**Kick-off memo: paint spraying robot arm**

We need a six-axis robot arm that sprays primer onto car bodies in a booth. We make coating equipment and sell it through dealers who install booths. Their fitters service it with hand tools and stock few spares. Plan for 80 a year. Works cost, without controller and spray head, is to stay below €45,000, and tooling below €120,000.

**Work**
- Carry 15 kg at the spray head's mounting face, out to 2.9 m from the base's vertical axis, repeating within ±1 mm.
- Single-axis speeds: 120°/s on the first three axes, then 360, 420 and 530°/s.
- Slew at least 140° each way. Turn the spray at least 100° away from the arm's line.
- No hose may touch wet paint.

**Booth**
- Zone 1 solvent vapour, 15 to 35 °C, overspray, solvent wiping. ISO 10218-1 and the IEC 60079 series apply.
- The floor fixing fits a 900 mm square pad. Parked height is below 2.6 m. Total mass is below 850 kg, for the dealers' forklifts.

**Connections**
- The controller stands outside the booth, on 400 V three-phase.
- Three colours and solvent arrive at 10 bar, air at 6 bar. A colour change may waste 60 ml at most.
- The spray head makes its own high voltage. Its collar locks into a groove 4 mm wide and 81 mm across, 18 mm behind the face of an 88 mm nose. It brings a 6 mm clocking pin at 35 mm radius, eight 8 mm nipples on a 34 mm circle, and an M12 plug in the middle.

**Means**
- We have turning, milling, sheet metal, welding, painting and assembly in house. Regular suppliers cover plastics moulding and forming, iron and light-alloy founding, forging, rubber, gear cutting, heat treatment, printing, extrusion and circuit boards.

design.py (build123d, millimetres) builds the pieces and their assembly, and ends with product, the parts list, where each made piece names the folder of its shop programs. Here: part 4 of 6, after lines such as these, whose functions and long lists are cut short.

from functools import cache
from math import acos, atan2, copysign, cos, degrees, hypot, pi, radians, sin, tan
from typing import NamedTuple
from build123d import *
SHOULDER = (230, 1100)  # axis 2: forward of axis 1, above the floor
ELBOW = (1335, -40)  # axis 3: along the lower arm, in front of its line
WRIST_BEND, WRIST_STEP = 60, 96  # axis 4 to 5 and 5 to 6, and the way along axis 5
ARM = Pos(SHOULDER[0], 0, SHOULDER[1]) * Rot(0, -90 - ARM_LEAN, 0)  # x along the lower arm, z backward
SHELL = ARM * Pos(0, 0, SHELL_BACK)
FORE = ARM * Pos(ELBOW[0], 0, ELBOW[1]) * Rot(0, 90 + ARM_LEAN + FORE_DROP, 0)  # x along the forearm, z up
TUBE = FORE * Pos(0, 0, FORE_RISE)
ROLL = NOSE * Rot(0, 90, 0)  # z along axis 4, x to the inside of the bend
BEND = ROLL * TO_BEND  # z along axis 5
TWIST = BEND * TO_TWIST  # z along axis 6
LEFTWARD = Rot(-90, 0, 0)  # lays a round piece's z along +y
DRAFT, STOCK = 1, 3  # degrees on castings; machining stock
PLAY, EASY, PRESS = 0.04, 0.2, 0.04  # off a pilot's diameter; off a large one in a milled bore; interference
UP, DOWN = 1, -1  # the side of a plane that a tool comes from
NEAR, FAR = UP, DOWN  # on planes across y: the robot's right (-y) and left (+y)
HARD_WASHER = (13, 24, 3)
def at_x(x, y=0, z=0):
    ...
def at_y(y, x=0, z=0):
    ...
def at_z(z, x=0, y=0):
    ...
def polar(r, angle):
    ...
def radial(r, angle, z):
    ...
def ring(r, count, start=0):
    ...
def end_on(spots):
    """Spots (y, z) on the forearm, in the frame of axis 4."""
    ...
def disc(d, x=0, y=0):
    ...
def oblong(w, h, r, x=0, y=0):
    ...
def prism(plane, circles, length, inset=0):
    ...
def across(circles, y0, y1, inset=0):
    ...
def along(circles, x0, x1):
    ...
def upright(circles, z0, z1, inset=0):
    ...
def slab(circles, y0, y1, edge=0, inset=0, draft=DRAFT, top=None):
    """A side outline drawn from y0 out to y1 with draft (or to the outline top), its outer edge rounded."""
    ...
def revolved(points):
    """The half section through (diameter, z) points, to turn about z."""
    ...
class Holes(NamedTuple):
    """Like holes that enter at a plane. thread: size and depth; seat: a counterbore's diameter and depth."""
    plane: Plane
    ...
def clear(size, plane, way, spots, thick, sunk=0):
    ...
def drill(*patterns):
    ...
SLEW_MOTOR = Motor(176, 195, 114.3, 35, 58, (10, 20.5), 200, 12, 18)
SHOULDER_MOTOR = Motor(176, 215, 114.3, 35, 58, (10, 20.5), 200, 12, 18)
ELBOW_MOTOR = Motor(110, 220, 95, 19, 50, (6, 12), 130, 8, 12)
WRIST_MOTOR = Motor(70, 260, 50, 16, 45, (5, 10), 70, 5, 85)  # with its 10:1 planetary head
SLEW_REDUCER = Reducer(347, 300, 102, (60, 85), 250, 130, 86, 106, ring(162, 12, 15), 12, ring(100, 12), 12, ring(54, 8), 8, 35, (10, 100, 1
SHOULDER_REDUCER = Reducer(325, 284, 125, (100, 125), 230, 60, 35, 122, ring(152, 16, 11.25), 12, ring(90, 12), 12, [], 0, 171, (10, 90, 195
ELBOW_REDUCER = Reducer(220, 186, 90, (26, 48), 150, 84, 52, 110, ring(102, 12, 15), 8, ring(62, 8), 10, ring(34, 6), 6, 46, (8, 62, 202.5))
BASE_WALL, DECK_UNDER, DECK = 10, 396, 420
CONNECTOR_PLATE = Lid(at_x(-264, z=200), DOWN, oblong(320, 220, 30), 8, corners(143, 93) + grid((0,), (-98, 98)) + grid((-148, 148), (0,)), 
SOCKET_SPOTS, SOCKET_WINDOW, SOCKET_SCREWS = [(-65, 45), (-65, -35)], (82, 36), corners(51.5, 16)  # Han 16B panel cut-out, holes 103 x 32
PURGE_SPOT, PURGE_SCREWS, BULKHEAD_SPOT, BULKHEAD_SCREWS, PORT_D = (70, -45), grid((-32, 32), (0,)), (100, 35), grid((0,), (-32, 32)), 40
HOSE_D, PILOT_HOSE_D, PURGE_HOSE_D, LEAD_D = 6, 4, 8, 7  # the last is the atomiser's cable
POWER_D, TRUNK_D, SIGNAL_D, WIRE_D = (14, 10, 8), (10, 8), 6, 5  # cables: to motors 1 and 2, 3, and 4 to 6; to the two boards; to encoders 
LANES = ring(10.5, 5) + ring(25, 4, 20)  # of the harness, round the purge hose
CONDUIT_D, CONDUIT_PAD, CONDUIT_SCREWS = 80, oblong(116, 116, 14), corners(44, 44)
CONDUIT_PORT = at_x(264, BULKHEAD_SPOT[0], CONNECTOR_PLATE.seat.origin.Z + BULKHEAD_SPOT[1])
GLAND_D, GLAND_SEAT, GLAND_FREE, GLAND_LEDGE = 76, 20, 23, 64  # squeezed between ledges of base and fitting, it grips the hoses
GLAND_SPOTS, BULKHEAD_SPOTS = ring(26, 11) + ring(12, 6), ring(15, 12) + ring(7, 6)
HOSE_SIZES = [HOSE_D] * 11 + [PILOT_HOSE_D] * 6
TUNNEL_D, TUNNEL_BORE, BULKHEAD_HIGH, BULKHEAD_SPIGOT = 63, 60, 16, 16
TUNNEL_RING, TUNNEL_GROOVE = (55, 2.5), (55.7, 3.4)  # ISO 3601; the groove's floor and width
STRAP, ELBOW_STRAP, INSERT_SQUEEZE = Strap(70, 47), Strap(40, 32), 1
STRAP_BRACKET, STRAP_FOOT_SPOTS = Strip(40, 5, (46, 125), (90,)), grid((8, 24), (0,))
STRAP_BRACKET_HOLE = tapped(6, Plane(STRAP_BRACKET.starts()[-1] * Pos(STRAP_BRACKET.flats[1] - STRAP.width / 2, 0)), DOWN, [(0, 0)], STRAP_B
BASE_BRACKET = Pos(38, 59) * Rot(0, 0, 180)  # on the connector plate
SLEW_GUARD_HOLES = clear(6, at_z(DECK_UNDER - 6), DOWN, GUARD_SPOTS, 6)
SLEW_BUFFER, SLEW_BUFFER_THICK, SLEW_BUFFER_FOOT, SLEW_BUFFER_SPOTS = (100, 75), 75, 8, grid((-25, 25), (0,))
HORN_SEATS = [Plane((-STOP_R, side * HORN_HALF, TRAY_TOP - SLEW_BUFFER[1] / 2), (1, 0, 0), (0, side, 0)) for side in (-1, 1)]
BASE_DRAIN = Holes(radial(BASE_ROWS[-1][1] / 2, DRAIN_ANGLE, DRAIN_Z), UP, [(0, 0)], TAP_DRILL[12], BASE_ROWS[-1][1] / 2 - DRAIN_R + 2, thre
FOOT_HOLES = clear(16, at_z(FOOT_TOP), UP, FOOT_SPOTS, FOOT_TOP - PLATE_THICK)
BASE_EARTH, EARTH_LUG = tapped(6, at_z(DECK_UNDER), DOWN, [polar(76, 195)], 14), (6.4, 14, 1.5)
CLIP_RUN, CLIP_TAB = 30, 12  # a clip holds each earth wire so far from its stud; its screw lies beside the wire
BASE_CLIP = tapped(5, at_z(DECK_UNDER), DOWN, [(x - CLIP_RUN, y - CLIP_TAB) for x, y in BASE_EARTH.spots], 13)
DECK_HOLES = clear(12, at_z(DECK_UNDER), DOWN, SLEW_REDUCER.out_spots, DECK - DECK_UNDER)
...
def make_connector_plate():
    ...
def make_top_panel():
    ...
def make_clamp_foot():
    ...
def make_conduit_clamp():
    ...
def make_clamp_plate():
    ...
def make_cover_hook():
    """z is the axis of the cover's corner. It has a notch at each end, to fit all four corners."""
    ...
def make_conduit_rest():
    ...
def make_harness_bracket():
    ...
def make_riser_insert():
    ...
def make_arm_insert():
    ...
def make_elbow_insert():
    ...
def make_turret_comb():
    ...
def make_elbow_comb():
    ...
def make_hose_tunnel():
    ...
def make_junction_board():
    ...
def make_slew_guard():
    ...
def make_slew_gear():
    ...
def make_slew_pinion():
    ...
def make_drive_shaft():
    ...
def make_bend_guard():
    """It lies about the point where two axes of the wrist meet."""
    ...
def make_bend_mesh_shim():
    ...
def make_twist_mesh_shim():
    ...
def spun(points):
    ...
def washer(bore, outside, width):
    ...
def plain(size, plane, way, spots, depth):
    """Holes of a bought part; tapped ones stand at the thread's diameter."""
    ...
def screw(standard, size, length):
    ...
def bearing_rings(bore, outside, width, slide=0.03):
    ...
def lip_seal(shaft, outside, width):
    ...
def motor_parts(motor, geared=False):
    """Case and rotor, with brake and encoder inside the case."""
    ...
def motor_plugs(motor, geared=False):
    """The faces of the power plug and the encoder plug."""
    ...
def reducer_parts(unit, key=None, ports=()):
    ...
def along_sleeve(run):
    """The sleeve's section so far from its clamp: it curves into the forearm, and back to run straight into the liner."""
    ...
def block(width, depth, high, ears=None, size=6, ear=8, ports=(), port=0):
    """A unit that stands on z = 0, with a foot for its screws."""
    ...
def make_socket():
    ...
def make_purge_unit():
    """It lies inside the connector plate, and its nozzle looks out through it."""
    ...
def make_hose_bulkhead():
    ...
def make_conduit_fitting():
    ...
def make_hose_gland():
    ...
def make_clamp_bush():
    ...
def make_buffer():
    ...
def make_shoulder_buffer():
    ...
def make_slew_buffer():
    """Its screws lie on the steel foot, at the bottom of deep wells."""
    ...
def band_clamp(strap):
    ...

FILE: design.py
def make_hook_screw():
    d, length = HOOK_SCREW
    with BuildPart() as part:
        revolve(revolved([(0, -11), (4.8, -11), (6, -10.4), (6, 0), (d, 0), (d, length), (13, length), (13, length + 5), (12, length + 5.5), (0, length + 5.5)]), Axis.Z)
        extrude(Face(Wire.make_polygon([(*p, length + 5.5) for p in ring(2 / cos(pi / 6), 6)])), 3.3, dir=(0, 0, -1), mode=Mode.SUBTRACT)
    return part.part


def make_comb_fitting():
    return spun([(HOSE_D, -12), (10, -12), (10, 0), (15, 0), (15, 5), (12, 6), (12, 18), (HOSE_D, 18)])


def make_pump():
    """z = 0 is its flange's face; the wet end lies above it."""
    d, length = PUMP_SERVO
    with BuildPart() as part:
        add([upright(PUMP_FLANGE, 0, PUMP_FLANGE_THICK), upright(disc(44), 0, PUMP_HEAD_Z[0]), upright(oblong(*PUMP_HEAD, 5), *PUMP_HEAD_Z)])
        add([upright(disc(d), -length, 0), upright(disc(14), -length - PUMP_PLUG, -length)])
        add([washer(*PUMP_GROOVE), along(disc(8, 0, (PUMP_FLANGE_THICK + PUMP_HEAD_Z[0]) / 2), -d, d)], mode=Mode.SUBTRACT)
        drill(clear(5, at_z(PUMP_FLANGE_THICK), UP, PUMP_SPOTS, PUMP_FLANGE_THICK))
    return part.part


def make_sweep_elbow():
    with BuildPart() as part:
        add([upright(disc(5), -5, 0), upright(disc(10), 0, SWEEP_HIGH + 6), across(disc(9, 0, SWEEP_HIGH), -SWEEP_REACH, 0)])
        drill(Holes(at_y(-SWEEP_REACH), NEAR, [(0, SWEEP_HIGH)], PILOT_HOSE_D, 10))
    return part.part


def make_colour_changer():
    return block(84, 66, CHANGER_HIGH, VALVE_SCREWS, ports=[plain(12, at_z(CHANGER_HIGH), UP, VALVE_SPOTS, 14)])


def make_paint_valve():
    return spun([(0, -10), (12, -10), (12, 0), (26, 0), (26, 8), (22, 10), (22, 34), (18, 38), (9, 38), (9, 48), (0, 48)])


def make_regulator():
    with BuildPart() as part:
        add([block(64, 60, 30, VALVE_SCREWS), upright(disc(54), 29, 52), upright(disc(22), 51, 70)])
    return part.part


def make_hose_fitting():
    with BuildPart() as part:
        add([upright(oblong(100, 50, 6), 0, 4), upright(disc(23), -6, 1)])
        for x, y in FITTING_ELBOWS:
            add([upright(disc(17, x, y), 0, ELBOW_HIGH + 8), along(disc(13, y, ELBOW_HIGH), x, x + ELBOW_REACH)])
            drill(Holes(at_x(x + ELBOW_REACH), UP, [(y, ELBOW_HIGH)], HOSE_D, 10))
        drill(clear(4, at_z(4), UP, FITTING_SCREWS, 4))
    return part.part


def make_port_plug():
    return spun([(0, -PLUG_SHANK), (10, -PLUG_SHANK), (10, 0), (21, 0), (21, 4), (19, 5), (9, 5), (9, 1), (0, 1)])


def make_port_cap():
    return spun([(0, -PLUG_SHANK), (10, -PLUG_SHANK), (10, 0), (16, 0), (16, 8), (22, 8), (22, 20), (18, 23), (0, 23)])


def make_vent_plug():
    return spun([(0, -HATCH_WALL - 3), (15, -HATCH_WALL - 3), (17.2, -HATCH_WALL), (16, -HATCH_WALL), (16, 0), (23, 0), (22, 12), (13, 12), (13, 7), (0, 7)])


def make_key():
    with BuildPart() as part:
        add(prism(KEY_SLOT.floor, KEY_SHAPE, WRIST_MOTOR.key[0]))
    return part.part


def make_shaft_collar():
    with BuildPart() as part:
        add(upright(disc(COLLAR_D), -COLLAR_WIDE / 2, COLLAR_WIDE / 2))
        add([upright(disc(SHAFT_D), -COLLAR_WIDE, COLLAR_WIDE), upright(oblong(1.5, COLLAR_D / 2, 0.5, 0, -COLLAR_ASIDE), -COLLAR_WIDE, COLLAR_WIDE)], mode=Mode.SUBTRACT)
        drill(clear(6, at_x(COLLAR_D / 2), UP, [(-COLLAR_ASIDE, 0)], COLLAR_D / 2 - 1.5, COLLAR_D / 2 - COLLAR_SEAT), plain(6, at_x(0), UP, [(-COLLAR_ASIDE, 0)], COLLAR_D / 2))
    return part.part


def make_rest_nut():
    with BuildPart() as part:
        extrude(Face(Wire.make_polygon(ring(4 / cos(pi / 6), 6))), 4.7, dir=(0, 0, 1))
        add(upright(disc(7.2), 0, 6.2))
        add(upright(disc(5), -1, 7), mode=Mode.SUBTRACT)
    return part.part


def make_cartridge():
    """Two barbs bite into its seat; the release collar stands 2 proud."""
    d, deep = CARTRIDGE_SEATS.seat
    barbs = [point for z in (4, 7) for point in ((d - 0.4, z), (d + 2 * PRESS, z + 1.5), (d + 2 * PRESS, z + 2), (d - 0.4, z + 2))]
    return spun([(4, 0), (d - 0.4, 0), *barbs, (d - 0.4, deep + 2), (HOSE_D, deep + 2), (HOSE_D, 1), (4, 1)])


def make_cable_clip():
    with BuildPart() as part:
        add([upright(oblong(12, CLIP_TAB + 8, 3, 0, 2 - CLIP_TAB / 2), 0, 2), along(disc(9, -CLIP_TAB, 5), -6, 6)])
        add(along(disc(5, -CLIP_TAB, 5), -7, 7), mode=Mode.SUBTRACT)
        drill(clear(5, at_z(2), UP, [(0, 0)], 2))
    return part.part


def make_atomiser_socket():
    return spun([(0, -12), (12, -12), (12, 0), (16, 0), (16, 7), (15, 8), (11, 8), (11, 1), (8, 1), (8, 7), (0, 7)])


def make_wear_sleeve():
    return spun([(WEAR_SLEEVE_BORE, 0), (NECK_D - 0.4, 0), (NECK_D, 0.8), (NECK_D, 9), (WEAR_SLEEVE_BORE, 9)])


def o_ring(bore, cord):
    with BuildPart() as part:
        Torus((bore + cord) / 2, cord / 2)
    return part.part


def lip_tape(side):
    with BuildPart() as part:
        add(slab(TURRET_SIDE, side * TURRET_Y, side * (TURRET_Y + 8), inset=LIP_INSET - LIP_TAPE, draft=COVER_DRAFT))
        add(slab(TURRET_SIDE, side * TURRET_Y, side * (TURRET_Y + 9), inset=LIP_INSET, draft=COVER_DRAFT), mode=Mode.SUBTRACT)
        split(bisect_by=at_z(TABLE_TOP))
        split(bisect_by=at_y(side * (TURRET_Y + 1)), keep=Keep.BOTTOM if side > 0 else Keep.TOP)
    return part.part


def make_rim_tape():
    with BuildPart() as part:
        add(prism(RIM_STEP.floor, RIM_STEP.shape, RIM_STEP.height - 1, -RIM_TAPE))
        add(prism(RIM_STEP.floor, RIM_STEP.shape, RIM_STEP.height), mode=Mode.SUBTRACT)
        split(bisect_by=at_y(-SILL_HALF))
    return part.part


def make_sill_tape():
    with BuildPart() as part:
        Box(SILL_TAPE[0], 2 * SILL_HALF, SILL_TAPE[1], align=(Align.MIN, Align.CENTER, Align.MIN))
    return part.part


def dowel(d, length):
    return spun([(0, 0), (0.8 * d, 0), (d, 0.1 * d), (d, length - 0.1 * d), (0.8 * d, length), (0, length)])


# ================================================================ where the pieces stand
WORLD, OVER = Location(), Rot(180, 0, 0)
CAP, SUNK, BUTTON, GRUB = "ISO4762", "ISO10642", "ISO7380", "ISO4026"


def up(frame, z):
    return frame * Pos(0, 0, z)


def on(frame, cover):
    return frame * cover.seat.location


def leftward(frame, plane):
    """For what stands on a left wall with its y along the link."""
    return frame * Plane(plane.origin, (0, 0, 1), (0, 1, 0)).location


def seats(frame, *patterns, out=0):
    return [frame * place for holes in patterns for place in holes.places(out)]


def spots_on(frame, z, way, spots):
    return seats(frame, plain(0, at_z(z), way, spots, 0))


def lid_seats(frame, *covers):
    return [place for cover in covers for place in seats(on(frame, cover), cover.holes())]

CONNECTORS = on(WORLD, CONNECTOR_PLATE)
SOCKETS = spots_on(CONNECTORS, -CONNECTOR_PLATE.thick, DOWN, SOCKET_SPOTS)
SLEW_UNIT, SLEW_DRIVE = up(WORLD, DECK), Pos(SLEW_MOTOR_X, 0, DOME_TOP) * OVER
SLEW_MOTOR_AT = SLEW_DRIVE * Rot(0, 0, 90)  # plugs to the right
SLEW_MESH = Pos(SLEW_MOTOR_X, 0, SLEW_GEAR_Z) * Rot(0, 0, 180 / SLEW_PINION_TEETH.teeth)
AXIS_2 = Pos(SHOULDER[0], 0, SHOULDER[1]) * LEFTWARD
SHOULDER_DRIVE = up(AXIS_2, MOTOR_FLANGE_Y + MOTOR_FLANGE_THICK) * OVER
SHOULDER_MOTOR_AT = SHOULDER_DRIVE * Rot(0, 0, -90)  # plugs down
AXIS_3, AXIS_3_OUT = ARM * Pos(ELBOW[0], 0, ELBOW[1]) * LEFTWARD, FORE * LEFTWARD
ELBOW_DRIVE = ARM * Pos(ELBOW_MOTOR_SEAT.origin.X, 0, ELBOW_MOTOR_SEAT.origin.Z) * LEFTWARD
ELBOW_MOTOR_AT = up(ELBOW_DRIVE, ELBOW_MOTOR_SEAT.origin.Y) * Rot(0, 0, 180)  # plugs toward the shell
WRIST_MOTORS = [ROLL * Pos(*spot, PLATE_FROM) for spot in SHAFT_SPOTS]
SHAFTS = [ROLL * Pos(*spot) * Rot(0, 0, angle) for spot, angle in zip(SHAFT_SPOTS, SHAFT_ANGLES)]
PINION_BEARINGS = [up(shaft, z) for shaft in SHAFTS for z in PINION_BEARING_Z]
COLLARS = [ROLL * Plane((x, y, z), (x, 0, 0), (0, 0, x * y)).location for z in COLLAR_Z for x, y in SHAFT_SPOTS]
COLLAR_SCREWS = [place for collar in COLLARS for place in seats(collar, plain(0, at_x(COLLAR_SEAT), UP, [(-COLLAR_ASIDE, 0)], 0))]
CONDUIT_CLAMPS = [TURRET_CLAMP.location, leftward(SHELL, CLAMP_SEAT)]
BOARDS = [TURRET_BOARD.location, ROLL * ELBOW_BOARD.location * OVER]
BOARD_COMBS = [up(place, BOARD_LIFT + BOARD_THICK) for place in BOARDS]
VALVES = up(on(SHELL, VALVE_PLATE), VALVE_PLATE.thick)
CHANGER, REGULATOR = VALVES * Pos(CHANGER_X, 0), VALVES * Pos(REGULATOR_X, 0)
BUFFERS = [ARM * FOLD_BUFFER.location, FORE * STRETCH_BUFFER.location]
BULKHEAD, PUMP_AT, SWEEP_AT = CONNECTORS * Pos(*BULKHEAD_SPOT), SHELL * PUMP_SEAT.location * OVER, SHELL * SWEEP_SEAT.location * OVER
STRAP_BRACKETS = [CONNECTORS * BASE_BRACKET, DOME_BRACKET]
STRAPS = ([seats(bracket, STRAP_BRACKET_HOLE)[0] for bracket in STRAP_BRACKETS] + [TURRET_STRAP.location] + [SHELL * seat.location for seat in ARM_STRAPS]
          + [FORE * ELBOW_STRAP_SEAT.location])
HOOKS = [Plane((x, side * (COVER_Y - COVER_EDGE), HOOK_Z + HOOK_HALF), (way, 0, 0), (0, 0, way * side)).location for x, way, side in HOOK_CORNERS]
HOSE_COMB = SHELL * at_x(COMB_X - COMB_THICK / 2).location
HATCH_AT, FITTING = SHELL * HATCH_SEAT.location, SHELL * FITTING_SEAT.location * OVER
GUARDS = [ROLL, up(BEND, WRIST_STEP)]
GUARD_RINGS = [up(ROLL, LINER_TO - GUARD_RING_IN)] + [up(guard * leg, GUARD_LEG - GUARD_RING_IN) for guard in GUARDS for leg in GUARD_LEGS]
BEND_SHIMS = [up(ROLL, SLEEVE_BEARING_Z + z) for z in (8, -MESH_SHIM)]
TWIST_SHIMS = [up(ROLL, INNER_BEARING_Z + z) for z in (8, -MESH_SHIM)] + [up(TWIST, SUPPORT_BEARING_Z - MESH_SHIM)]
CLAMP_RINGS = [place * at_y(CLAMP_THICK / 2).location for place in CONDUIT_CLAMPS]
EARTH_STUDS = seats(WORLD, BASE_EARTH, TABLE_EARTH) + seats(ARM, ROOT_EARTH) + seats(FORE, ELBOW_EARTH)
CABLE_CLIPS = seats(WORLD, BASE_CLIP, TABLE_CLIPS) + seats(ARM, ROOT_CLIP) + seats(FORE, ELBOW_CLIP)
CARTRIDGES, REST_INSIDE = seats(TWIST, CARTRIDGE_SEATS), spots_on(REST_AT.location, -COVER_WALL, DOWN, REST_SPOTS)
PORTS = seats(TWIST, *COUPLING_PORTS)

# Name: standard, size, length, places. Those in the reducers are of class 12.9, and all in metal are set with thread-locking fluid.
SCREWS = {
    "Foot screw": (CAP, 16, 45, seats(WORLD, FOOT_HOLES)),
    "Deck screw": (CAP, 12, 45, seats(WORLD, DECK_HOLES)),
    "Slew buffer screw": (CAP, 8, 25, [place for seat in HORN_SEATS for place in spots_on(seat.location, SLEW_BUFFER_FOOT, UP, SLEW_BUFFER_SPOTS)]),
    "Slew drain plug": (GRUB, 12, 12, seats(WORLD, BASE_DRAIN, out=-0.5)),
    "Slew grease plug": (GRUB, 10, 10, seats(WORLD, DOME_PLUGS)),
    "Shoulder grease plug": (GRUB, 10, 10, seats(SHOULDER_DRIVE, SHOULDER_PLUGS)),
    "Elbow grease plug": (GRUB, 10, 10, seats(ARM, *EAR_GREASE, out=-1)),
    "Harness bracket screw": (CAP, 6, 12, [place for bracket in STRAP_BRACKETS for place in spots_on(bracket, STRAP_BRACKET.thick, UP, STRAP_FOOT_SPOTS)]),
    "Harness clamp screw": (CAP, 6, 16, [up(place, 2 * STRAP.thick) for place in STRAPS]),
    "Earth screw": (CAP, 6, 12, [up(stud, EARTH_LUG[2]) for stud in EARTH_STUDS]),
    "Clip screw": (CAP, 5, 12, [up(clip, 2) for clip in CABLE_CLIPS]),
    "Slew guard screw": (CAP, 6, 16, seats(WORLD, SLEW_GUARD_HOLES)),
    "Connector plate screw": (SUNK, 6, 20, lid_seats(WORLD, CONNECTOR_PLATE)),
    "Socket screw": (CAP, 4, 12, [place for socket in SOCKETS for place in spots_on(socket, 5, UP, SOCKET_SCREWS)]),
    "Port screw": (SUNK, 5, 16, seats(CONNECTORS, PORT_HOLES)),
    "Conduit fitting screw": (CAP, 6, 20, spots_on(CONDUIT_PORT.location, 8, UP, CONDUIT_SCREWS)),
    "Slew rim screw": (CAP, 12, 40, spots_on(SLEW_UNIT, SLEW_REDUCER.flange[0], DOWN, SLEW_REDUCER.rim_spots)),
    "Slew gear screw": (CAP, 8, 25, seats(up(WORLD, SLEW_GEAR_Z), SLEW_GEAR_HOLES)),
    "Slew motor screw": (CAP, 12, 35, spots_on(SLEW_DRIVE, -SLEW_MOTOR.flange, DOWN, SLEW_MOTOR.spots())),
    "Slew pinion screw": (GRUB, 6, 8, seats(SLEW_MESH, SLEW_PINION_SET, out=-0.5)),
    "Turret screw": (CAP, 12, 45, spots_on(WORLD, TURRET_FOOT_TOP, UP, TURRET_SPOTS)),
    "Cover screw": (BUTTON, 5, 16, seats(WORLD, *cover_holes(-1), *cover_holes(1))),
    "Rest screw": (BUTTON, 5, 20, spots_on(REST_AT.location, REST.thick, UP, REST_SPOTS)),
    "Top panel screw": (SUNK, 4, 12, lid_seats(WORLD, TOP_PANEL)),
    "Turret clamp screw": (CAP, 6, 25, spots_on(CONDUIT_CLAMPS[0], CLAMP_FOOT, UP, CLAMP_SCREWS)),
    "Turret board screw": (CAP, 3, 60, spots_on(BOARD_COMBS[0], BOARD_COMB_LIFT + BOARD_COMB_THICK, UP, BOARD_SPOTS)),
    "Shoulder rim screw": (CAP, 12, 65, spots_on(SHOULDER_DRIVE, 0, DOWN, SHOULDER_REDUCER.rim_spots)),
    "Shoulder motor screw": (CAP, 12, 35, spots_on(SHOULDER_DRIVE, -SHOULDER_MOTOR.flange, DOWN, SHOULDER_MOTOR.spots())),
    "Trunnion screw": (CAP, 10, 35, seats(AXIS_2, TRUNNION_HOLES)),
    "Hub screw": (CAP, 12, 45, seats(ARM, HUB_HOLES)),
    "Lower shell screw": (CAP, 8, 45, seats(SHELL, plain(0, at_x(SHELL_FROM + FLANGE_GRIP), UP, SHELL_SPOTS, 0))),
    "Upper shell screw": (CAP, 8, 45, seats(SHELL, plain(0, at_x(SHELL_TO - FLANGE_GRIP), DOWN, SHELL_SPOTS, 0))),
    "Hatch screw": (BUTTON, 4, 12, seats(HATCH_AT, HATCH_HOLES[0])),
    "Pump lid screw": (SUNK, 4, 12, lid_seats(SHELL, PUMP_LID)),
    "Pump screw": (CAP, 5, 20, spots_on(PUMP_AT, PUMP_FLANGE_THICK, UP, PUMP_SPOTS)),
    "Valve plate screw": (SUNK, 6, 20, lid_seats(SHELL, VALVE_PLATE)),
    "Valve block screw": (CAP, 6, 16, [place for unit in (CHANGER, REGULATOR) for place in spots_on(unit, 8, UP, VALVE_SCREWS)]),
    "Name plate screw": (BUTTON, 3, 6, lid_seats(SHELL, NAME_PLATE)),
    "Arm clamp screw": (CAP, 6, 45, spots_on(CONDUIT_CLAMPS[1], CLAMP_FOOT, UP, CLAMP_SCREWS)),
    "Clamp plate screw": (BUTTON, 6, 16, spots_on(SHELL * CLAMP_PLATE_AT.location, -CLAMP_PLATE_THICK, FAR, CLAMP_PLATE_SPOTS)),
    "Comb screw": (BUTTON, 6, 16, seats(SHELL, plain(0, at_y(COMB_Y - BRACKET.thick, COMB_X), NEAR, BRACKET_SPOTS, 0))),
    "Comb bracket screw": (CAP, 6, 16, seats(SHELL * BRACKET_AT.location, BRACKET_HOLES[0])),
    "Clamp ring screw": (SUNK, 6, 25, [place for clamp in CONDUIT_CLAMPS for place in seats(clamp, CLAMP_FOOT_HOLES[1])]),
    "Pinch screw": (CAP, 6, 40, [place for clamp in CLAMP_RINGS for place in seats(clamp, PINCH_HOLES[0])]),
    "Hose fitting screw": (CAP, 4, 12, spots_on(FITTING, 4, UP, FITTING_SCREWS)),
    "Elbow motor screw": (CAP, 6, 25, spots_on(ELBOW_MOTOR_AT, -ELBOW_MOTOR.flange, DOWN, ELBOW_MOTOR.spots())),
    "Motor pulley screw": (GRUB, 5, 10, seats(ELBOW_DRIVE, MOTOR_PULLEY_SET, out=-0.5)),
    "Belt flange screw": (SUNK, 4, 12, lid_seats(ELBOW_DRIVE, BELT_FLANGE)),
    "Elbow rim screw": (CAP, 8, 40, spots_on(AXIS_3, ELBOW_FLOOR + ELBOW_REDUCER.flange[0], DOWN, ELBOW_REDUCER.rim_spots)),
    "Elbow pulley screw": (CAP, 6, 25, seats(AXIS_3, ELBOW_PULLEY_HOLES)),
    "Head cover screw": (SUNK, 4, 12, lid_seats(ARM, HEAD_COVER, EAR_COVER)),
    "Duct screw": (CAP, 5, 12, seats(ARM, DUCT_HOLES)),
    "Ear plug": (GRUB, 16, 12, seats(ARM, EAR_PLUG, out=-1)),
    "Elbow hub screw": (CAP, 10, 40, seats(FORE, ELBOW_HUB_HOLES)),
    "Elbow guard screw": (CAP, 4, 12, seats(AXIS_3_OUT, ELBOW_GUARD_HOLES)),
    "Elbow cover screw": (SUNK, 4, 12, lid_seats(FORE, ROUND_COVER, TOP_COVER)),
    "Sleeve clamp screw": (CAP, 6, 25, spots_on(leftward(FORE, SLEEVE_CLAMP), CLAMP_FOOT, UP, CLAMP_SCREWS)),
    "Gearhead screw": (CAP, 5, 20, seats(ROLL, GEARHEAD_HOLES)),
    "Elbow board screw": (CAP, 3, 60, spots_on(BOARD_COMBS[1], BOARD_COMB_LIFT + BOARD_COMB_THICK, UP, BOARD_SPOTS)),
    "Forearm screw": (CAP, 10, 60, seats(TUBE, plain(0, at_x(FORE_FROM + FLANGE_GRIP), UP, FORE_SPOTS, 0))),
    "Oval plate screw": (SUNK, 4, 12, lid_seats(TUBE, OVAL_PLATE)),
    "Rear collar screw": (CAP, 6, 16, COLLAR_SCREWS[:3]),
    "Front collar screw": (CAP, 6, 16, COLLAR_SCREWS[3:]),
    "Forearm plug": (GRUB, 12, 8, seats(TUBE, *COLLAR_PORTS, out=-0.8)),
    "Carrier screw": (CAP, 8, 40, seats(ROLL, CARRIER_SCREWS)),
    "Liner screw": (SUNK, 4, 12, seats(ROLL, LINER_SCREWS)),
    "Skirt screw": (SUNK, 5, 16, seats(ROLL, *SKIRT_HOLES)),
    "Adapter plug": (GRUB, 10, 6, seats(ROLL, *ADAPTER_PLUGS, out=-1)),  # these and the next sit in thread sealant, clear of the carrier
    "Corner plug": (GRUB, 4, 4, seats(ROLL, *CORNER_PLUGS, out=-2.5)),
    "Roll ring screw": (SUNK, 4, 12, lid_seats(ROLL, ROLL_RING)),
    "Roll gear screw": (CAP, 4, 35, seats(ROLL, GEAR_HOLES[0])),
    "Bend gear screw": (CAP, 4, 16, seats(ROLL, GEAR_HOLES[1])),
    "Twist gear screw": (CAP, 4, 16, seats(ROLL, GEAR_HOLES[2])),
    "Roll hub screw": (CAP, 5, 20, seats(ROLL, ROLL_HUB_SCREWS)),
    "First pocket screw": (CAP, 4, 50, seats(ROLL, FIRST_POCKETS[0])),
    "First body plug": (GRUB, 10, 40, seats(ROLL, *FIRST_PLUGS, out=-1)),
    "First grease plug": (GRUB, 6, 5, seats(ROLL, FIRST_GREASE, out=-1.5)),
    "Bend ring screw": (CAP, 4, 12, seats(BEND, BEND_RING_HOLES)),
    "Second pocket screw": (CAP, 4, 20, seats(BEND, SECOND_POCKETS[0])),
    "Second body plug": (GRUB, 10, 30, seats(BEND, *SECOND_PLUGS, out=-5)),
    "Second grease plug": (GRUB, 6, 5, seats(BEND, SECOND_GREASE, out=-1.5)),
    "Nose ring screw": (CAP, 4, 12, seats(TWIST, NOSE_RING_HOLES)),
    "Tool flange screw": (CAP, 4, 30, seats(TWIST, TOOL_FLANGE_SCREWS)),
    "Coupling ring screw": (CAP, 5, 20, seats(TWIST, COUPLING_RING_SCREWS)),
    "Coupling screw": (CAP, 5, 40, seats(TWIST, COUPLING_SCREWS[0])),
}
# The screw that it lies under: name, type, bore, outside, thickness
WASHERS = {
    "Foot screw": ("Foot washer", "ISO7089 M16", 17, 30, 3),
    "Slew buffer screw": ("Slew buffer washer", "ISO7089 M8", 8.4, 16, 1.6),
    "Turret screw": ("Turret washer", "hardened washer 300 HV, 13 x 24 x 3", *HARD_WASHER),
    "Shoulder rim screw": ("Shoulder rim washer", "hardened washer 300 HV, 13 x 24 x 3", *HARD_WASHER),
    "Lower shell screw": ("Lower shell washer", "hardened washer ISO 7092, 300 HV, 8.4 x 15 x 1.6", *SHELL_WASHER),
    "Upper shell screw": ("Upper shell washer", "hardened washer ISO 7092, 300 HV, 8.4 x 15 x 1.6", *SHELL_WASHER),
    "Forearm screw": ("Forearm washer", "hardened washer ISO 7092, 300 HV, 10.5 x 18 x 1.6", *FORE_WASHER),
    "Hub screw": ("Hub washer", "ISO7089 M12", 13, 24, 2.5),
    "Elbow hub screw": ("Elbow hub washer", "ISO7089 M10", 10.5, 20, 2),
    "Pinch screw": ("Pinch washer", "ISO7089 M6", 6.4, 12, 1.6),
    "Elbow motor screw": ("Elbow motor washer", "thick washer DIN 7349, 6.4 x 17 x 3", 6.4, 17, 3),
    "Sleeve clamp screw": ("Sleeve clamp washer", "large washer ISO 7093, 6.4 x 18 x 1.6", 6.4, 18, 1.6),
}
REST_WASHER = (5.3, 15, 1.2)

# Name: diameter, length, the places of their middles, z toward the piece that they enter last
DOWELS = {
    **{f"{joint} reducer dowel": (unit.pin[0], 20, spots_on(place, 0, DOWN, [polar(*unit.pin[1:])]))
       for joint, unit, place in (("Slew", SLEW_REDUCER, SLEW_UNIT), ("Shoulder", SHOULDER_REDUCER, up(ARM * LEFTWARD, HUB_FLOOR)), ("Elbow", ELBOW_REDUCER, up(AXIS_3_OUT, ELBOW_FLOOR)))},
    "Turret dowel": (10, 24, spots_on(WORLD, TABLE_TOP, DOWN, TURRET_DOWELS)),
    "Lower shell dowel": (8, 20, seats(SHELL, plain(0, at_x(SHELL_FROM), UP, SHELL_DOWELS, 0))),
    "Upper shell dowel": (8, 20, seats(SHELL, plain(0, at_x(SHELL_TO), UP, SHELL_DOWELS, 0))),
    "Forearm dowel": (8, 40, spots_on(ROLL, (PLATE_FROM + PLATE_TO) / 2, UP, end_on(FORE_DOWELS))),
    "Carrier dowel": (6, 16, spots_on(ROLL, CARRIER_FROM, UP, end_on(CARRIER_DOWELS))),
    "Bend dowel": (4, 12, spots_on(BEND, BEND_FACE, UP, BEND_DOWELS)),
    "Roll gear dowel": (PIN_D, PIN_LENGTH, spots_on(ROLL, ROLL_HUB_END, DOWN, ROLL_GEAR_PINS)),
    "Bend gear dowel": (PIN_D, PIN_LENGTH, spots_on(ROLL, BEND_TEETH.z1 - 2, DOWN, BEND_GEAR_PINS)),
    "Twist gear dowel": (PIN_D, PIN_LENGTH, spots_on(ROLL, TWIST_TEETH.z1 - 2, DOWN, TWIST_GEAR_PINS)),
    "Tool flange dowel": (PIN_D, PIN_LENGTH, spots_on(TWIST, FLANGE_GEAR_END, UP, FLANGE_GEAR_PINS)),
    "Tool dowel": (4, 12, spots_on(TWIST, TOOL_FACE, UP, TOOL_DOWEL)),
    "Coupling dowel": (4, 12, spots_on(TWIST, COUPLING_FROM, UP, COUPLING_DOWEL)),
}
BEARINGS = {
    "Trunnion bearing": ("deep groove ball bearing 61844 C4", SHOULDER_BEARING, up(AXIS_2, TRUNNION_BEARING_Y)),
    "Twist gear bearing": ("deep groove ball bearing 61817", TWIST_GEAR_BEARING, up(ROLL, TWIST_GEAR_BEARING_Z)),
    "Roll bearing": ("crossed roller bearing RA12008", CROSSED[120], up(ROLL, ROLL_BEARING_Z)),
    "Bend sleeve bearing": ("crossed roller bearing RA10008", CROSSED[100], up(ROLL, SLEEVE_BEARING_Z)),
    "Twist sleeve bearing": ("crossed roller bearing RA8008", CROSSED[80], up(ROLL, INNER_BEARING_Z)),
    "Bend bearing": ("crossed roller bearing RA13008", CROSSED[130], up(BEND, BEND_BEARING_Z)),
    "Idler bearing": ("crossed roller bearing RA9008", CROSSED[90], up(BEND, BEND_BEARING_Z)),
    "Flange bearing": ("crossed roller bearing RA8008", CROSSED[80], up(TWIST, TWIST_BEARING_Z)),
    "Flange support bearing": ("crossed roller bearing RA8008", CROSSED[80], up(TWIST, SUPPORT_BEARING_Z)),
}
SEALS = {
    "Guard tube seal": ((80, 100, 10), up(WORLD, DOME_TOP) * OVER),
    "Shoulder seal": ((SHOULDER_REDUCER.body, 310, 16), up(AXIS_2, HUB_Y) * OVER),
    "Trunnion seal": (TRUNNION_SEAL, up(AXIS_2, -HUB_Y)),
    "Elbow seal": ((ELBOW_REDUCER.rim, 232, 10), up(AXIS_3_OUT, -3) * OVER),
    "Roll seal": ((ROLL_SHOULDER, 140, 7), up(ROLL, SEAM) * OVER),
    "Bend seal": ((NECK_D, 143, 6), up(BEND, BEND_RING_TO) * OVER),
    "Flange seal": ((85, 95, 6), up(TWIST, NOSE_TO) * OVER),
}
RETAINERS = {
    "Roll hub retainer": (ROLL_HUB.grooves[0], True, ROLL),
    "Bend sleeve outer retainer": (BEND_SLEEVE.grooves[0], False, ROLL),
    "Bend sleeve inner retainer": (BEND_SLEEVE.grooves[1], True, ROLL),
    "Twist sleeve retainer": (TWIST_SLEEVE.grooves[0], False, ROLL),
    "Idler retainer": (IDLER.grooves[0], False, BEND),
}


def screws(name):
    *kind, places = SCREWS[name]
    return [up(place, WASHERS[name][-1] if name in WASHERS else 0) * screw(*kind) for place in places]


def washers(name):
    piece = washer(*WASHERS[name][2:])
    return [place * piece for place in SCREWS[name][-1]]


def dowels(name):
    d, length, places = DOWELS[name]
    pin = dowel(d, length)
    return [up(place, -length / 2) * pin for place in places]


def bearing(name, outer):
    _, sizes, place = BEARINGS[name]
    return place * bearing_rings(*sizes)[outer]


def seal(name):
    sizes, place = SEALS[name]
    return place * lip_seal(*sizes)


def retainer(name):
    (d, z0, z1), in_bore, frame = RETAINERS[name]
    return up(frame, z0 + 0.02) * washer(*((d - 7.5, d - 0.04) if in_bore else (d + 0.04, d + 8)), z1 - z0 - 0.04)


# ================================================================ ways of cables and hoses
def run(body, frame, *points):
    return [(body, (frame * Pos(*p)).position) for p in points]


def headings(way):
    """The direction at each point: that of the circle through it and its neighbours."""
    legs = [b - a for (_, a), (_, b) in zip(way, way[1:])]
    return [(a / a.length ** 2 + b / b.length ** 2).normalized() for a, b in zip(legs[:1] + legs, legs + legs[-1:])]


def sections(way):
    """The plane across a bundle at each point; its x is carried along without twist."""
    side, planes = Vector(0, 1, 0), []
    for (_, point), heading in zip(way, headings(way)):
        side = (side - heading * side.dot(heading)).normalized()
        planes.append(Plane(point, side, heading))
    return planes


def lane(way, u, v):
    """The way of one cable in a bundle."""
    return [(body, plane.from_local_coords((u, v, 0))) for (body, _), plane in zip(way, sections(way))]


def cable(d, finish, way):
    return {"d": d, "finish": finish, "through": [[body, [round(c, 1) for c in point], [round(c, 3) for c in heading]] for (body, point), heading in zip(way, headings(way))]}


def plug(body, frame, motor, k, lead, geared=False):
    """The straight way into a motor's power (0) or encoder (1) plug."""
    return run(body, frame * motor_plugs(motor, geared)[k].location, (0, 0, lead), (0, 0, 0.3 * lead), (0, 0, 0))


def from_socket(k, u):
    return run("base", SOCKETS[k], (u, 0, -14), (u, 0, -40))


HELD = [run(body, place, *(ELBOW_STRAP if body == "forearm" else STRAP).through()) for body, place in zip(("base", "turret", "turret", "arm", "arm", "forearm"), STRAPS)]
RISER = HELD[0] + run("base", WORLD, (-48, -38, 238), (-5, -5, 322), (0, 0, 395)) + run("turret", WORLD, (0, 0, 605)) + HELD[1]
TO_TRUNNION = (run("turret", WORLD, (17, -28, 796), (75, -120, 818), (152, -226, 830)) + HELD[2] + run("turret", WORLD, (196, -272, 1015), (226, -240, 1085), (230, -170, 1100))
               + run("arm", ARM, (0, -115, 0)))
UP_THE_ARM = run("arm", ARM, (45, -50, 4), (160, -40, 15), (320, -35, 10)) + HELD[3] + HELD[4]
THROUGH_ELBOW = (run("arm", ARM, (885, -14, 5), (965, -15, 70), (1086, 25, 95), (1165, 44, 72), (1205, 50, 22), (1213, 58, -18), (1211, 84, -39), (1210, 108, -40), (1220, 131, -40), (1245, 141, -40),
                     (1302, 141, -40), (1326, 133, -40), (1335, 110, -40), (1335, 80, -40))
                 + run("forearm", FORE, (0, -70, 0), (8, -106, 14)) + HELD[5] + run("forearm", FORE, (76, -100, 140)))  # the duct lies between the belt's spans, so the belt lifts off over it
SPINE = RISER + TO_TRUNNION + UP_THE_ARM + THROUGH_ELBOW
INSERTS = [up(sections(SPINE)[SPINE.index(middle)].location, -STRAP.width / 2) for _, middle, _ in HELD]
CONDUIT_END = (CLAMP_SEAT.origin.Y + CLAMP_LIFT, CLAMP_SEAT.origin.Z + CLAMP_ASIDE)
CONDUIT = (run("base", CONDUIT_PORT.location, (0, 0, GLAND_SEAT + 4), (0, 0, 70)) + run("base", WORLD, (525, 120, 185), (675, 215, 105), (765, 375, 55), (790, 560, 60), (755, 715, 165))
           + run("turret", WORLD, (685, 735, 335), (640, 605, 470), (610, 440, 572), (568, 288, 700), (548, 220, 905),
                 (515, 275, 972), (440, 370, 968), (350, 440, 955), (243, 480, 962), (137, 470, 990), (45, 405, 1070))
           + run("arm", SHELL, (250, 295, 75), (355, 233, 28), (440, *CONDUIT_END), (480, *CONDUIT_END)))
WRIST_WAY = (run("flange", TWIST, (0, 0, COUPLING_FROM + 7), (0, 0, 140), (0, 0, 45), (0, 0, 30)) + run("second body", BEND, (0, 0, 66), (0, 0, 48), (0, 0, 30)) + run("first body", ROLL, (0, 0, -30))
             + run("forearm", ROLL, (0, 0, -45), (0, 0, -260)))
SLEEVE_WAY = run("forearm", FORE, *[tuple(along_sleeve(length).origin) for length in (830, 695, 555, 420, 270, 135, 0, -40)])


# The innermost and outermost hose: three points (x, z) on the forearm, three on the lower arm
ELBOW_LOOP = ([(95, 140), (15, 112), (-36, 40), (1338, -15), (1245, 8), (1132, -20)], [(85, 168), (-25, 141), (-99, 48), (1417, 33), (1319, 105), (1170, 105)])


def round_elbow(y, z):
    """From the sleeve round the elbow, and through that spot of the comb."""
    out = (z - COMB_SPOTS[0][1]) / (COMB_SPOTS[-1][1] - COMB_SPOTS[0][1])
    loop = [(a[0] + (b[0] - a[0]) * out, y, a[1] + (b[1] - a[1]) * out) for a, b in zip(*ELBOW_LOOP)]
    return run("forearm", FORE, *loop[:3]) + run("arm", SHELL, *loop[3:], (COMB_X + 16, y, z), (COMB_X - 34, y, z))


def from_conduit(u, v):
    return run("arm", SHELL, *[(x, CONDUIT_END[0] + u, CONDUIT_END[1] + v) for x in (480, 515)])


def to_conduit(y, z, spot):
    """From the comb down the lower arm."""
    return run("arm", SHELL, (880, y - 8, 0.8 * z)) + from_conduit(*spot)[::-1]


def through_tunnel(entry, spot):
    """From a way of the bulkhead to one of the gland."""
    return run("base", BULKHEAD, *[(*entry, z) for z in (-20, 40, 90)]) + run("base", CONDUIT_PORT.location, *[(*spot, z) for z in (-90, -25, GLAND_SEAT + 8)])


def trunk(k, *ways):
    """Lane k of the harness, along these parts of its way."""
    return [point for point, middle in zip(lane(SPINE, *LANES[k]), SPINE) if middle in sum(ways, [])]


# Supply, from the controller outside the booth through the two Han sockets in the base:
#   3 x 400 V from six servo drives, each behind its breaker, one cable a motor: axis 1 and 2, 4 x 4 mm2, 14 A, 42 A peak;
#     axis 3, 4 x 1.5 mm2, 5 A, 15 A peak; axes 4 to 6, 4 x 0.75 mm2, 1.8 A, 5.4 A peak
#   24 V, 0.63 A for each spring brake, on a screened pair of its own in its motor's cable, from its drive's safe brake output. That output switches
#     both poles, one from each safety channel, reads the current back and quenches the coil by a varistor; a key lifts each brake singly
#   24 V, 1 A for the encoders (0.6 A) and the thermal protectors, in the signal trunk: one junction board in the turret serves axes 1 to 3 and one in the elbow
#     axes 4 to 6; each has a fuse for each encoder, passes on the data pairs, and strings its three protectors into one loop to an input of the controller
#   24 V, 2 A for the cascade that the atomiser carries, from the high-voltage controller, on a screened cable of its own, with the hoses through tunnel and conduit, to the socket in the coupling,
#     with set point, current feedback, a plug interlock and an earth core that ends on the coupling; the robot itself holds no high voltage.
#     That controller trips on an arc and on the current's rise, and the cascade's bleeder discharges the bell
#   48 V, 5 A for the pump's servo, and 24 V, 0.4 A for the purge unit's valves with the contacts of its flow and pressure switches, each on a cable of its own
#   Earth, 6 mm2, from the power socket to a stud each in base, turntable, arm root and elbow housing, and in each motor's cable
#   The pressure switch, the booth's doors and its stop buttons open the controller's two safety channels, which cut the drives, the pump and
#     the high voltage and let the brakes fall in; without purge pressure the encoders' supply is cut as well
# The harness is of torsion cable, for 360 degrees a metre. It is clamped on each side of axes 1, 2 and 3, and twists between the clamps: by 160 degrees each way
# over 0.6 m, by 80 over 1.0 and by 85 over 1.0. No plug bears its weight or twist, and a comb over each board holds the cables that end there.
def harness():
    def board(k, x, y):
        return run(("turret", "forearm")[k], BOARD_COMBS[k], *[(x, y, z) for z in (9, BOARD_COMB_LIFT, BOARD_COMB_LIFT + BOARD_COMB_THICK + 8)])

    def stud(k, angle, clip=0):
        """The way to an earth stud; clip: how high above it the wire lies in its clip."""
        lead = [(CLIP_RUN + 28, 0, clip + 15), (CLIP_RUN + 10, 0, clip), (CLIP_RUN - 10, 0, clip)] if clip else [(26, 0, 14)]
        return run(("base", "turret", "arm", "forearm")[k], EARTH_STUDS[k] * Rot(0, 0, angle), *lead, (EARTH_LUG[1] / 2, 0, 2.5))

    to_left = run("turret", WORLD, (28, 55, 800), (115, 165, 800), (195, 290, 850))
    over_hub = [[], run("forearm", FORE, (112, -25, 130)), []]
    power = [
        cable(POWER_D[0], "orange rubber", from_socket(0, 28) + trunk(5, RISER) + run("turret", WORLD, (-22, -10, 815), (-62, -95, 855), (-112, -178, 820)) + plug("turret", SLEW_MOTOR_AT, SLEW_MOTOR, 0, 60)),
        cable(POWER_D[0], "orange rubber", from_socket(0, -15) + trunk(6, RISER) + to_left + plug("turret", SHOULDER_MOTOR_AT, SHOULDER_MOTOR, 0, 70)),
        cable(POWER_D[1], "orange rubber", from_socket(0, -29) + trunk(7, RISER, TO_TRUNNION, UP_THE_ARM) + run("arm", ARM, (895, -26, -40), (966, -62, -22), (1000, -118, -12)) + plug("arm", ELBOW_MOTOR_AT, ELBOW_MOTOR, 0, 10)),
        *[cable(POWER_D[2], "orange rubber", from_socket(0, 9 * k - 3) + trunk(k, SPINE) + over_hub[k] + plug("forearm", place, WRIST_MOTOR, 0, 30, True)) for k, place in enumerate(WRIST_MOTORS)],
    ]
    signal = [
        cable(TRUNK_D[0], "grey rubber", from_socket(1, 0) + trunk(8, RISER) + run("turret", WORLD, (5, -60, 785), (28, -185, 745)) + board(0, *TRUNK_IN)[::-1]),
        cable(SIGNAL_D, "grey rubber", board(0, *MOTOR_SOCKETS[0]) + run("turret", WORLD, (5, -275, 675), (-130, -205, 745)) + plug("turret", SLEW_MOTOR_AT, SLEW_MOTOR, 1, 50)),
        cable(SIGNAL_D, "grey rubber", board(0, *MOTOR_SOCKETS[1]) + run("turret", WORLD, (85, -215, 680), (130, 0, 720), (180, 200, 790), (235, 320, 880)) + plug("turret", SHOULDER_MOTOR_AT, SHOULDER_MOTOR, 1, 70)),
        cable(SIGNAL_D, "grey rubber", board(0, *MOTOR_SOCKETS[2]) + trunk(4, TO_TRUNNION[3:], UP_THE_ARM) + run("arm", ARM, (895, -16, -14), (962, -62, 4), (998, -126, 10)) + plug("arm", ELBOW_MOTOR_AT, ELBOW_MOTOR, 1, 22)),
        cable(TRUNK_D[1], "grey rubber", board(0, *TRUNK_ON) + trunk(3, TO_TRUNNION[3:], UP_THE_ARM, THROUGH_ELBOW) + run("forearm", FORE, (130, -15, 175), (260, 30, 195)) + board(1, *TRUNK_IN)[::-1]),
        *[cable(WIRE_D, "grey rubber", board(1, *MOTOR_SOCKETS[k]) + run("forearm", FORE, (260, 35 + 10 * k, 205), (160, 20 + 10 * k, 180), (115, 10 * k, 160)) + plug("forearm", place, WRIST_MOTOR, 1, 25, True))
          for k, place in enumerate(WRIST_MOTORS)],
    ]
    earth = [cable(WIRE_D, "green and yellow plastic", way) for way in (
        from_socket(0, -38) + run("base", WORLD, (-180, -92, 285), (-118, -5, 345)) + stud(0, -90),
        stud(0, 180, 5)[::-1] + run("base", WORLD, (-130, -22, 330), (-80, -20, 285)) + trunk(4, RISER[4:]) + run("turret", WORLD, (20, -50, 780), (85, -200, 700), (108, -275, 590)) + stud(1, 180, 5),
        stud(1, 0, 5)[::-1] + run("turret", WORLD, (225, -280, 640)) + trunk(5, TO_TRUNNION[3:]) + run("arm", ARM, (30, -25, 15)) + stud(2, 180),
        stud(2, 0, 5 + STOCK)[::-1] + run("arm", ARM, (195, -15, 22)) + trunk(5, UP_THE_ARM[2:]) + trunk(4, THROUGH_ELBOW[:-4])
        + run("forearm", FORE, (50, -130, 20), (104, -120, 26)) + stud(3, 0, 5 + STOCK))]
    to_servo = run("arm", PUMP_AT, (-5, 60, -34), (52, 28, -48), (72, 0, -105), (58, 0, -156), (20, 0, -168), *[(0, 0, -PUMP_SERVO[1] - PUMP_PLUG - lead) for lead in (16, 0)])
    pump = cable(SIGNAL_D, "black rubber", from_socket(1, 20) + trunk(3, RISER) + trunk(8, TO_TRUNNION, UP_THE_ARM[:6]) + to_servo)
    purge = cable(SIGNAL_D, "grey rubber", from_socket(1, 32) + run("base", CONNECTORS, (-15, -48, 85), (18, -50, 108), (42, -46, 92), (45, PURGE_SPOT[1], 70)))
    atomiser = [cable(LEAD_D, "black rubber", way) for way in (
        through_tunnel((0, 0), (0, 0)), run("flange", TWIST, (0, 0, TOOL_POINT - 20)) + WRIST_WAY + SLEEVE_WAY + round_elbow(*COMB_LEAD) + to_conduit(*COMB_LEAD, (0, 0)))]
    return [*power, *signal, *earth, pump, purge, *atomiser]


# Seventeen hoses come unbroken through the bulkhead, the tunnel and the gland; inside the conduit they are left undrawn
# They take three colours and solvent to the colour changer, pilot air to its four valves, air and pilot air to the regulator, air to the wet bay, and six straight to the coupling.
# The changer feeds the pump; pump and regulator feed the other two passages.
# Purge air is led to the far end, in the elbow, and flows back through arm, turret and base to the exhaust valve. The controller powers nothing inside until the flow switch there has seen five
# changes of air; then both valves shut, and a second regulator holds the housings at 1 mbar. A relief vent guards the covers if a valve or regulator fails.
# The tunnel, the tapes under the turret's sills and covers, a seal on each side of axis 2, the wet bay's wall and the motor plate bound that room, and no paint or solvent
# enters it; the forearm beyond it holds nothing electric but the atomiser's cable.
# The flat covers and the turret's foot are bedded in sealant
def plumbing():
    def round_edge(k):
        return run("arm", SHELL, (565 + 8 * k, 185, 88), (625 + 10 * k, 135, 152))

    def into(frame, x, y, z):
        """A port in a block's left side."""
        return run("arm", frame, (x, y + 35, z), (x, y + 12, z), (x, y, z))

    def onto(frame, x, y, z):
        """A pilot port that faces up."""
        return run("arm", frame, (x - 20, 70, z + 5), (x, y + 18, z + 26), (x, y, z + 10), (x, y, z))

    def spout(k):
        x, y = FITTING_ELBOWS[k]
        return run("arm", FITTING, (x + ELBOW_REACH + 45, y, ELBOW_HIGH + 10), (x + ELBOW_REACH + 10, y, ELBOW_HIGH), (x + ELBOW_REACH - 10, y, ELBOW_HIGH))

    def supply(k):
        return from_conduit(*GLAND_SPOTS[k])

    sources = {PAINT_LINE: run("arm", SHELL, (915, 190, -42)) + spout(0), AIR_LINE: run("arm", SHELL, (880, 183, 60), (790, 165, 112), (680, 120, 150)) + into(REGULATOR, 18, 30, 20)}
    sources |= {k: to_conduit(*COMB_SPOTS[k], GLAND_SPOTS[n]) for n, k in enumerate(sorted(set(range(len(PASSAGES))) - set(sources)))}
    feeds = [cable(HOSE_D, "white plastic" if k % 4 else "#9db8d6 plastic", lane(WRIST_WAY + SLEEVE_WAY, *PASSAGES[k]) + round_elbow(*COMB_SPOTS[k]) + sources[k]) for k in range(len(PASSAGES))]
    in_base = [cable(d, "white plastic", through_tunnel(entry, spot)) for d, entry, spot in zip(HOSE_SIZES, BULKHEAD_SPOTS, GLAND_SPOTS)]
    supplies = [cable(HOSE_D, "clear", supply(6 + k) + round_edge(2 + k) + into(CHANGER, 20 * k - 30, 33, 26)) for k in range(len(VALVE_SPOTS))]
    pilots = [cable(PILOT_HOSE_D, "#9db8d6 plastic", supply(11 + k) + round_edge(6 + k) + onto(CHANGER, x, y, CHANGER_HIGH + 48)) for k, (x, y) in enumerate(VALVE_SPOTS)]
    dosing = [cable(HOSE_D, "clear", run("arm", FITTING, (u, 0, -6), (u, 0, -18), (u - 27, -10, -48)) + run("arm", PUMP_AT, *[(PUMP_HEAD[0] / 2 + lead, -2.4 * u, sum(PUMP_HEAD_Z) / 2) for lead in (18, 0)]))
              for u in (-5, 5)]
    beside_motor = [(WRIST_MOTOR.square / 4 + PURGE_HOSE_D / 2, 0, -WRIST_MOTOR.length - lead) for lead in (25, -4)]
    return in_base + feeds + supplies + pilots + dosing + [
        cable(HOSE_D, "clear", supply(10) + run("arm", SHELL, (555, 175, 95)) + into(REGULATOR, -18, 30, 20)),
        cable(PILOT_HOSE_D, "#9db8d6 plastic", supply(15) + run("arm", SHELL, (560, 160, 110)) + onto(REGULATOR, 0, 0, 70)),
        cable(HOSE_D, "clear", run("arm", CHANGER, (42, 0, 26), (60, 0, 26), (95, 60, 20)) + run("arm", SHELL, (900, 150, 90), (905, 168, 5), (885, 145, -50)) + spout(1)),
        cable(PILOT_HOSE_D, "clear", supply(16) + run("arm", SHELL, (552, 180, -8)) + run("arm", SWEEP_AT, *[(0, -SWEEP_REACH - lead, SWEEP_HIGH + rise) for lead, rise in ((36, 18), (8, 0), (-10, 0))])),
        cable(CONDUIT_D, "#34363a plastic", CONDUIT),  # of a conductive grade, earthed by its clamps
        cable(PURGE_HOSE_D, "blue plastic", run("base", CONNECTORS, (*PURGE_SPOT, 70), (*PURGE_SPOT, 100)) + run("base", WORLD, (-60, 35, 235)) + SPINE[4:] + run("forearm", WRIST_MOTORS[0], *beside_motor)),
    ]


if __name__ == "__main__":
    slew_case, slew_output, slew_input = reducer_parts(SLEW_REDUCER)
    shoulder_case, shoulder_output, shoulder_input = reducer_parts(SHOULDER_REDUCER, SHOULDER_MOTOR.key)
    elbow_case, elbow_output, elbow_input = reducer_parts(ELBOW_REDUCER, ports=[plain(6, radial(ELBOW_REDUCER.body / 2, a, EAR_FLOOR / 2 - ELBOW_FLOOR), UP, [(0, 0)], 19) for a in EAR_GREASE_ANGLES])
    slew_motor, slew_rotor = motor_parts(SLEW_MOTOR)
    shoulder_motor, shoulder_rotor = motor_parts(SHOULDER_MOTOR)
    elbow_motor, elbow_rotor = motor_parts(ELBOW_MOTOR)
    wrist_motor, wrist_rotor = motor_parts(WRIST_MOTOR, geared=True)
    pinion_inner, pinion_outer = bearing_rings(*PINION_BEARING, PINION_FLOAT)
    foot, nut, socket, clamp, board, shaft, key = make_clamp_foot(), make_rest_nut(), make_socket(), make_conduit_clamp(), make_junction_board(), make_drive_shaft(), make_key()
    valve, port_plug, spacer, shim, circlip = make_paint_valve(), make_port_plug(), washer(3.2, 6, BOARD_LIFT), washer(*SHIM), washer(19.04, 23, CLIP_THICK - 0.04)
    lug, clip, rest_washer, rim_tape, cartridge = washer(*EARTH_LUG), make_cable_clip(), washer(*REST_WASHER), make_rim_tape(), make_cartridge()
    track, pinion_seal, guard, guard_ring = washer(*SEAL_TRACK), lip_seal(*PINION_SEAL), make_bend_guard(), o_ring(*GUARD_RING)
    bend_shim, twist_shim, slew_buffer, buffer, hook, hook_screw = make_bend_mesh_shim(), make_twist_mesh_shim(), make_slew_buffer(), make_buffer(), make_cover_hook(), make_hook_screw()
    bush, comb_fitting, clamp_spacer = make_clamp_bush(), make_comb_fitting(), washer(6.4, 14, FLANGE_HALF - ARM_CLAMP.origin.Y)
    collar, port_cap, sill_tape, shoulder_buffer = make_shaft_collar(), make_port_cap(), make_sill_tape(), make_shoulder_buffer()
    strap, strap_bracket, riser_insert, arm_insert = band_clamp(STRAP), make_harness_bracket(), make_riser_insert(), make_arm_insert()

    assembly = Compound(children=[
        WORLD * make_floor_plate(),  # Floor plate-1
        WORLD * make_base(),  # Base-1
        WORLD * make_slew_guard(),  # Slew guard tube-1
        *[stud * lug for stud in EARTH_STUDS],  # Earth lug
        *[place * clip for place in CABLE_CLIPS],  # Cable clip
        CONNECTORS * make_connector_plate(),  # Connector plate-1
        *[place * socket for place in SOCKETS],  # Harness socket

        CONNECTORS * Pos(*PURGE_SPOT) * make_purge_unit(),  # Purge unit-1
        BULKHEAD * make_hose_bulkhead(),  # Hose bulkhead-1
        up(BULKHEAD, BULKHEAD_HIGH + BULKHEAD_SPIGOT / 2) * o_ring(*TUNNEL_RING),  # Tunnel ring-1
        up(BULKHEAD, BULKHEAD_HIGH) * make_hose_tunnel(),  # Hose tunnel-1
        *[place * strap_bracket for place in STRAP_BRACKETS],  # Harness bracket
        *[place * strap for place in STRAPS[:5]],  # Harness clamp
        STRAPS[5] * band_clamp(ELBOW_STRAP),  # Elbow harness clamp-1
        *[place * riser_insert for place in INSERTS[:2]],  # Riser insert
        *[place * arm_insert for place in INSERTS[2:5]],  # Arm insert
        INSERTS[5] * make_elbow_insert(),  # Elbow insert-1
        CONDUIT_PORT.location * make_conduit_fitting(),  # Conduit fitting-1
        up(CONDUIT_PORT.location, GLAND_SEAT - GLAND_FREE) * make_hose_gland(),  # Hose gland-1
        *[seat.location * slew_buffer for seat in HORN_SEATS],  # Slew buffer
        *[seat.location * shoulder_buffer for seat in SHOULDER_BUFFERS],  # Shoulder buffer
        *[place * buffer for place in BUFFERS],  # Buffer
        SLEW_UNIT * slew_output,  # Slew reducer output-1
        SLEW_UNIT * slew_case,  # Slew reducer case-1
        SLEW_UNIT * slew_input,  # Slew reducer input-1
        up(WORLD, SLEW_GEAR_Z) * make_slew_gear(),  # Slew gear-1
        SLEW_MESH * make_slew_pinion(),  # Slew pinion-1
        SLEW_MOTOR_AT * slew_motor,  # Slew motor-1
        up(SLEW_MESH, DOME_TOP - SLEW_GEAR_Z) * OVER * slew_rotor,  # Slew rotor-1
        WORLD * make_turntable(),  # Turntable-1
        WORLD * make_turret(),  # Turret-1
        WORLD * make_right_cover(),  # Right cover-1
        WORLD * make_left_cover(),  # Left cover-1
        *[place * hook for place in HOOKS],  # Cover hook
        *[seat.location * hook_screw for seat in HOOK_SEATS],  # Hook screw
        REST_AT.location * make_conduit_rest(),  # Conduit rest-1
        *[place * rest_washer for place in REST_INSIDE],  # Rest washer
        *[up(place, REST_WASHER[2]) * nut for place in REST_INSIDE],  # Rest nut
        WORLD * lip_tape(-1),  # Right lip tape-1
        WORLD * lip_tape(1),  # Left lip tape-1
        *[place * rim_tape for place in TABLE_ENDS],  # Rim tape
        *[place * Pos(SILL_X, 0, SILL_FLOOR) * sill_tape for place in TABLE_ENDS],  # Sill tape
        on(WORLD, TOP_PANEL) * make_top_panel(),  # Top panel-1
        *[place * foot for place in CONDUIT_CLAMPS],  # Clamp foot
        *[place * clamp for place in CLAMP_RINGS],  # Conduit clamp
        *[place * Pos(CLAMP_ASIDE, CLAMP_LIFT) * bush for place in CLAMP_RINGS],  # Clamp bush
        SHELL * CLAMP_PLATE_AT.location * make_clamp_plate(),  # Clamp plate-1
        *[place * clamp_spacer for place in spots_on(SHELL * at_y(ARM_CLAMP.origin.Y).location, 0, FAR, ARM_CLAMP_SPOTS)],  # Clamp spacer
        *[up(place, BOARD_LIFT) * board for place in BOARDS],  # Junction board
        *[place * Pos(*spot) * spacer for place in BOARDS for spot in BOARD_SPOTS],  # Board spacer
        BOARD_COMBS[0] * make_turret_comb(),  # Turret comb-1
        BOARD_COMBS[1] * make_elbow_comb(),  # Elbow comb-1
        up(AXIS_2, HUB_FLOOR) * shoulder_case,  # Shoulder reducer case-1
        up(ARM * LEFTWARD, HUB_FLOOR) * shoulder_output,  # Shoulder reducer output-1
        up(AXIS_2, HUB_FLOOR) * shoulder_input,  # Shoulder reducer input-1
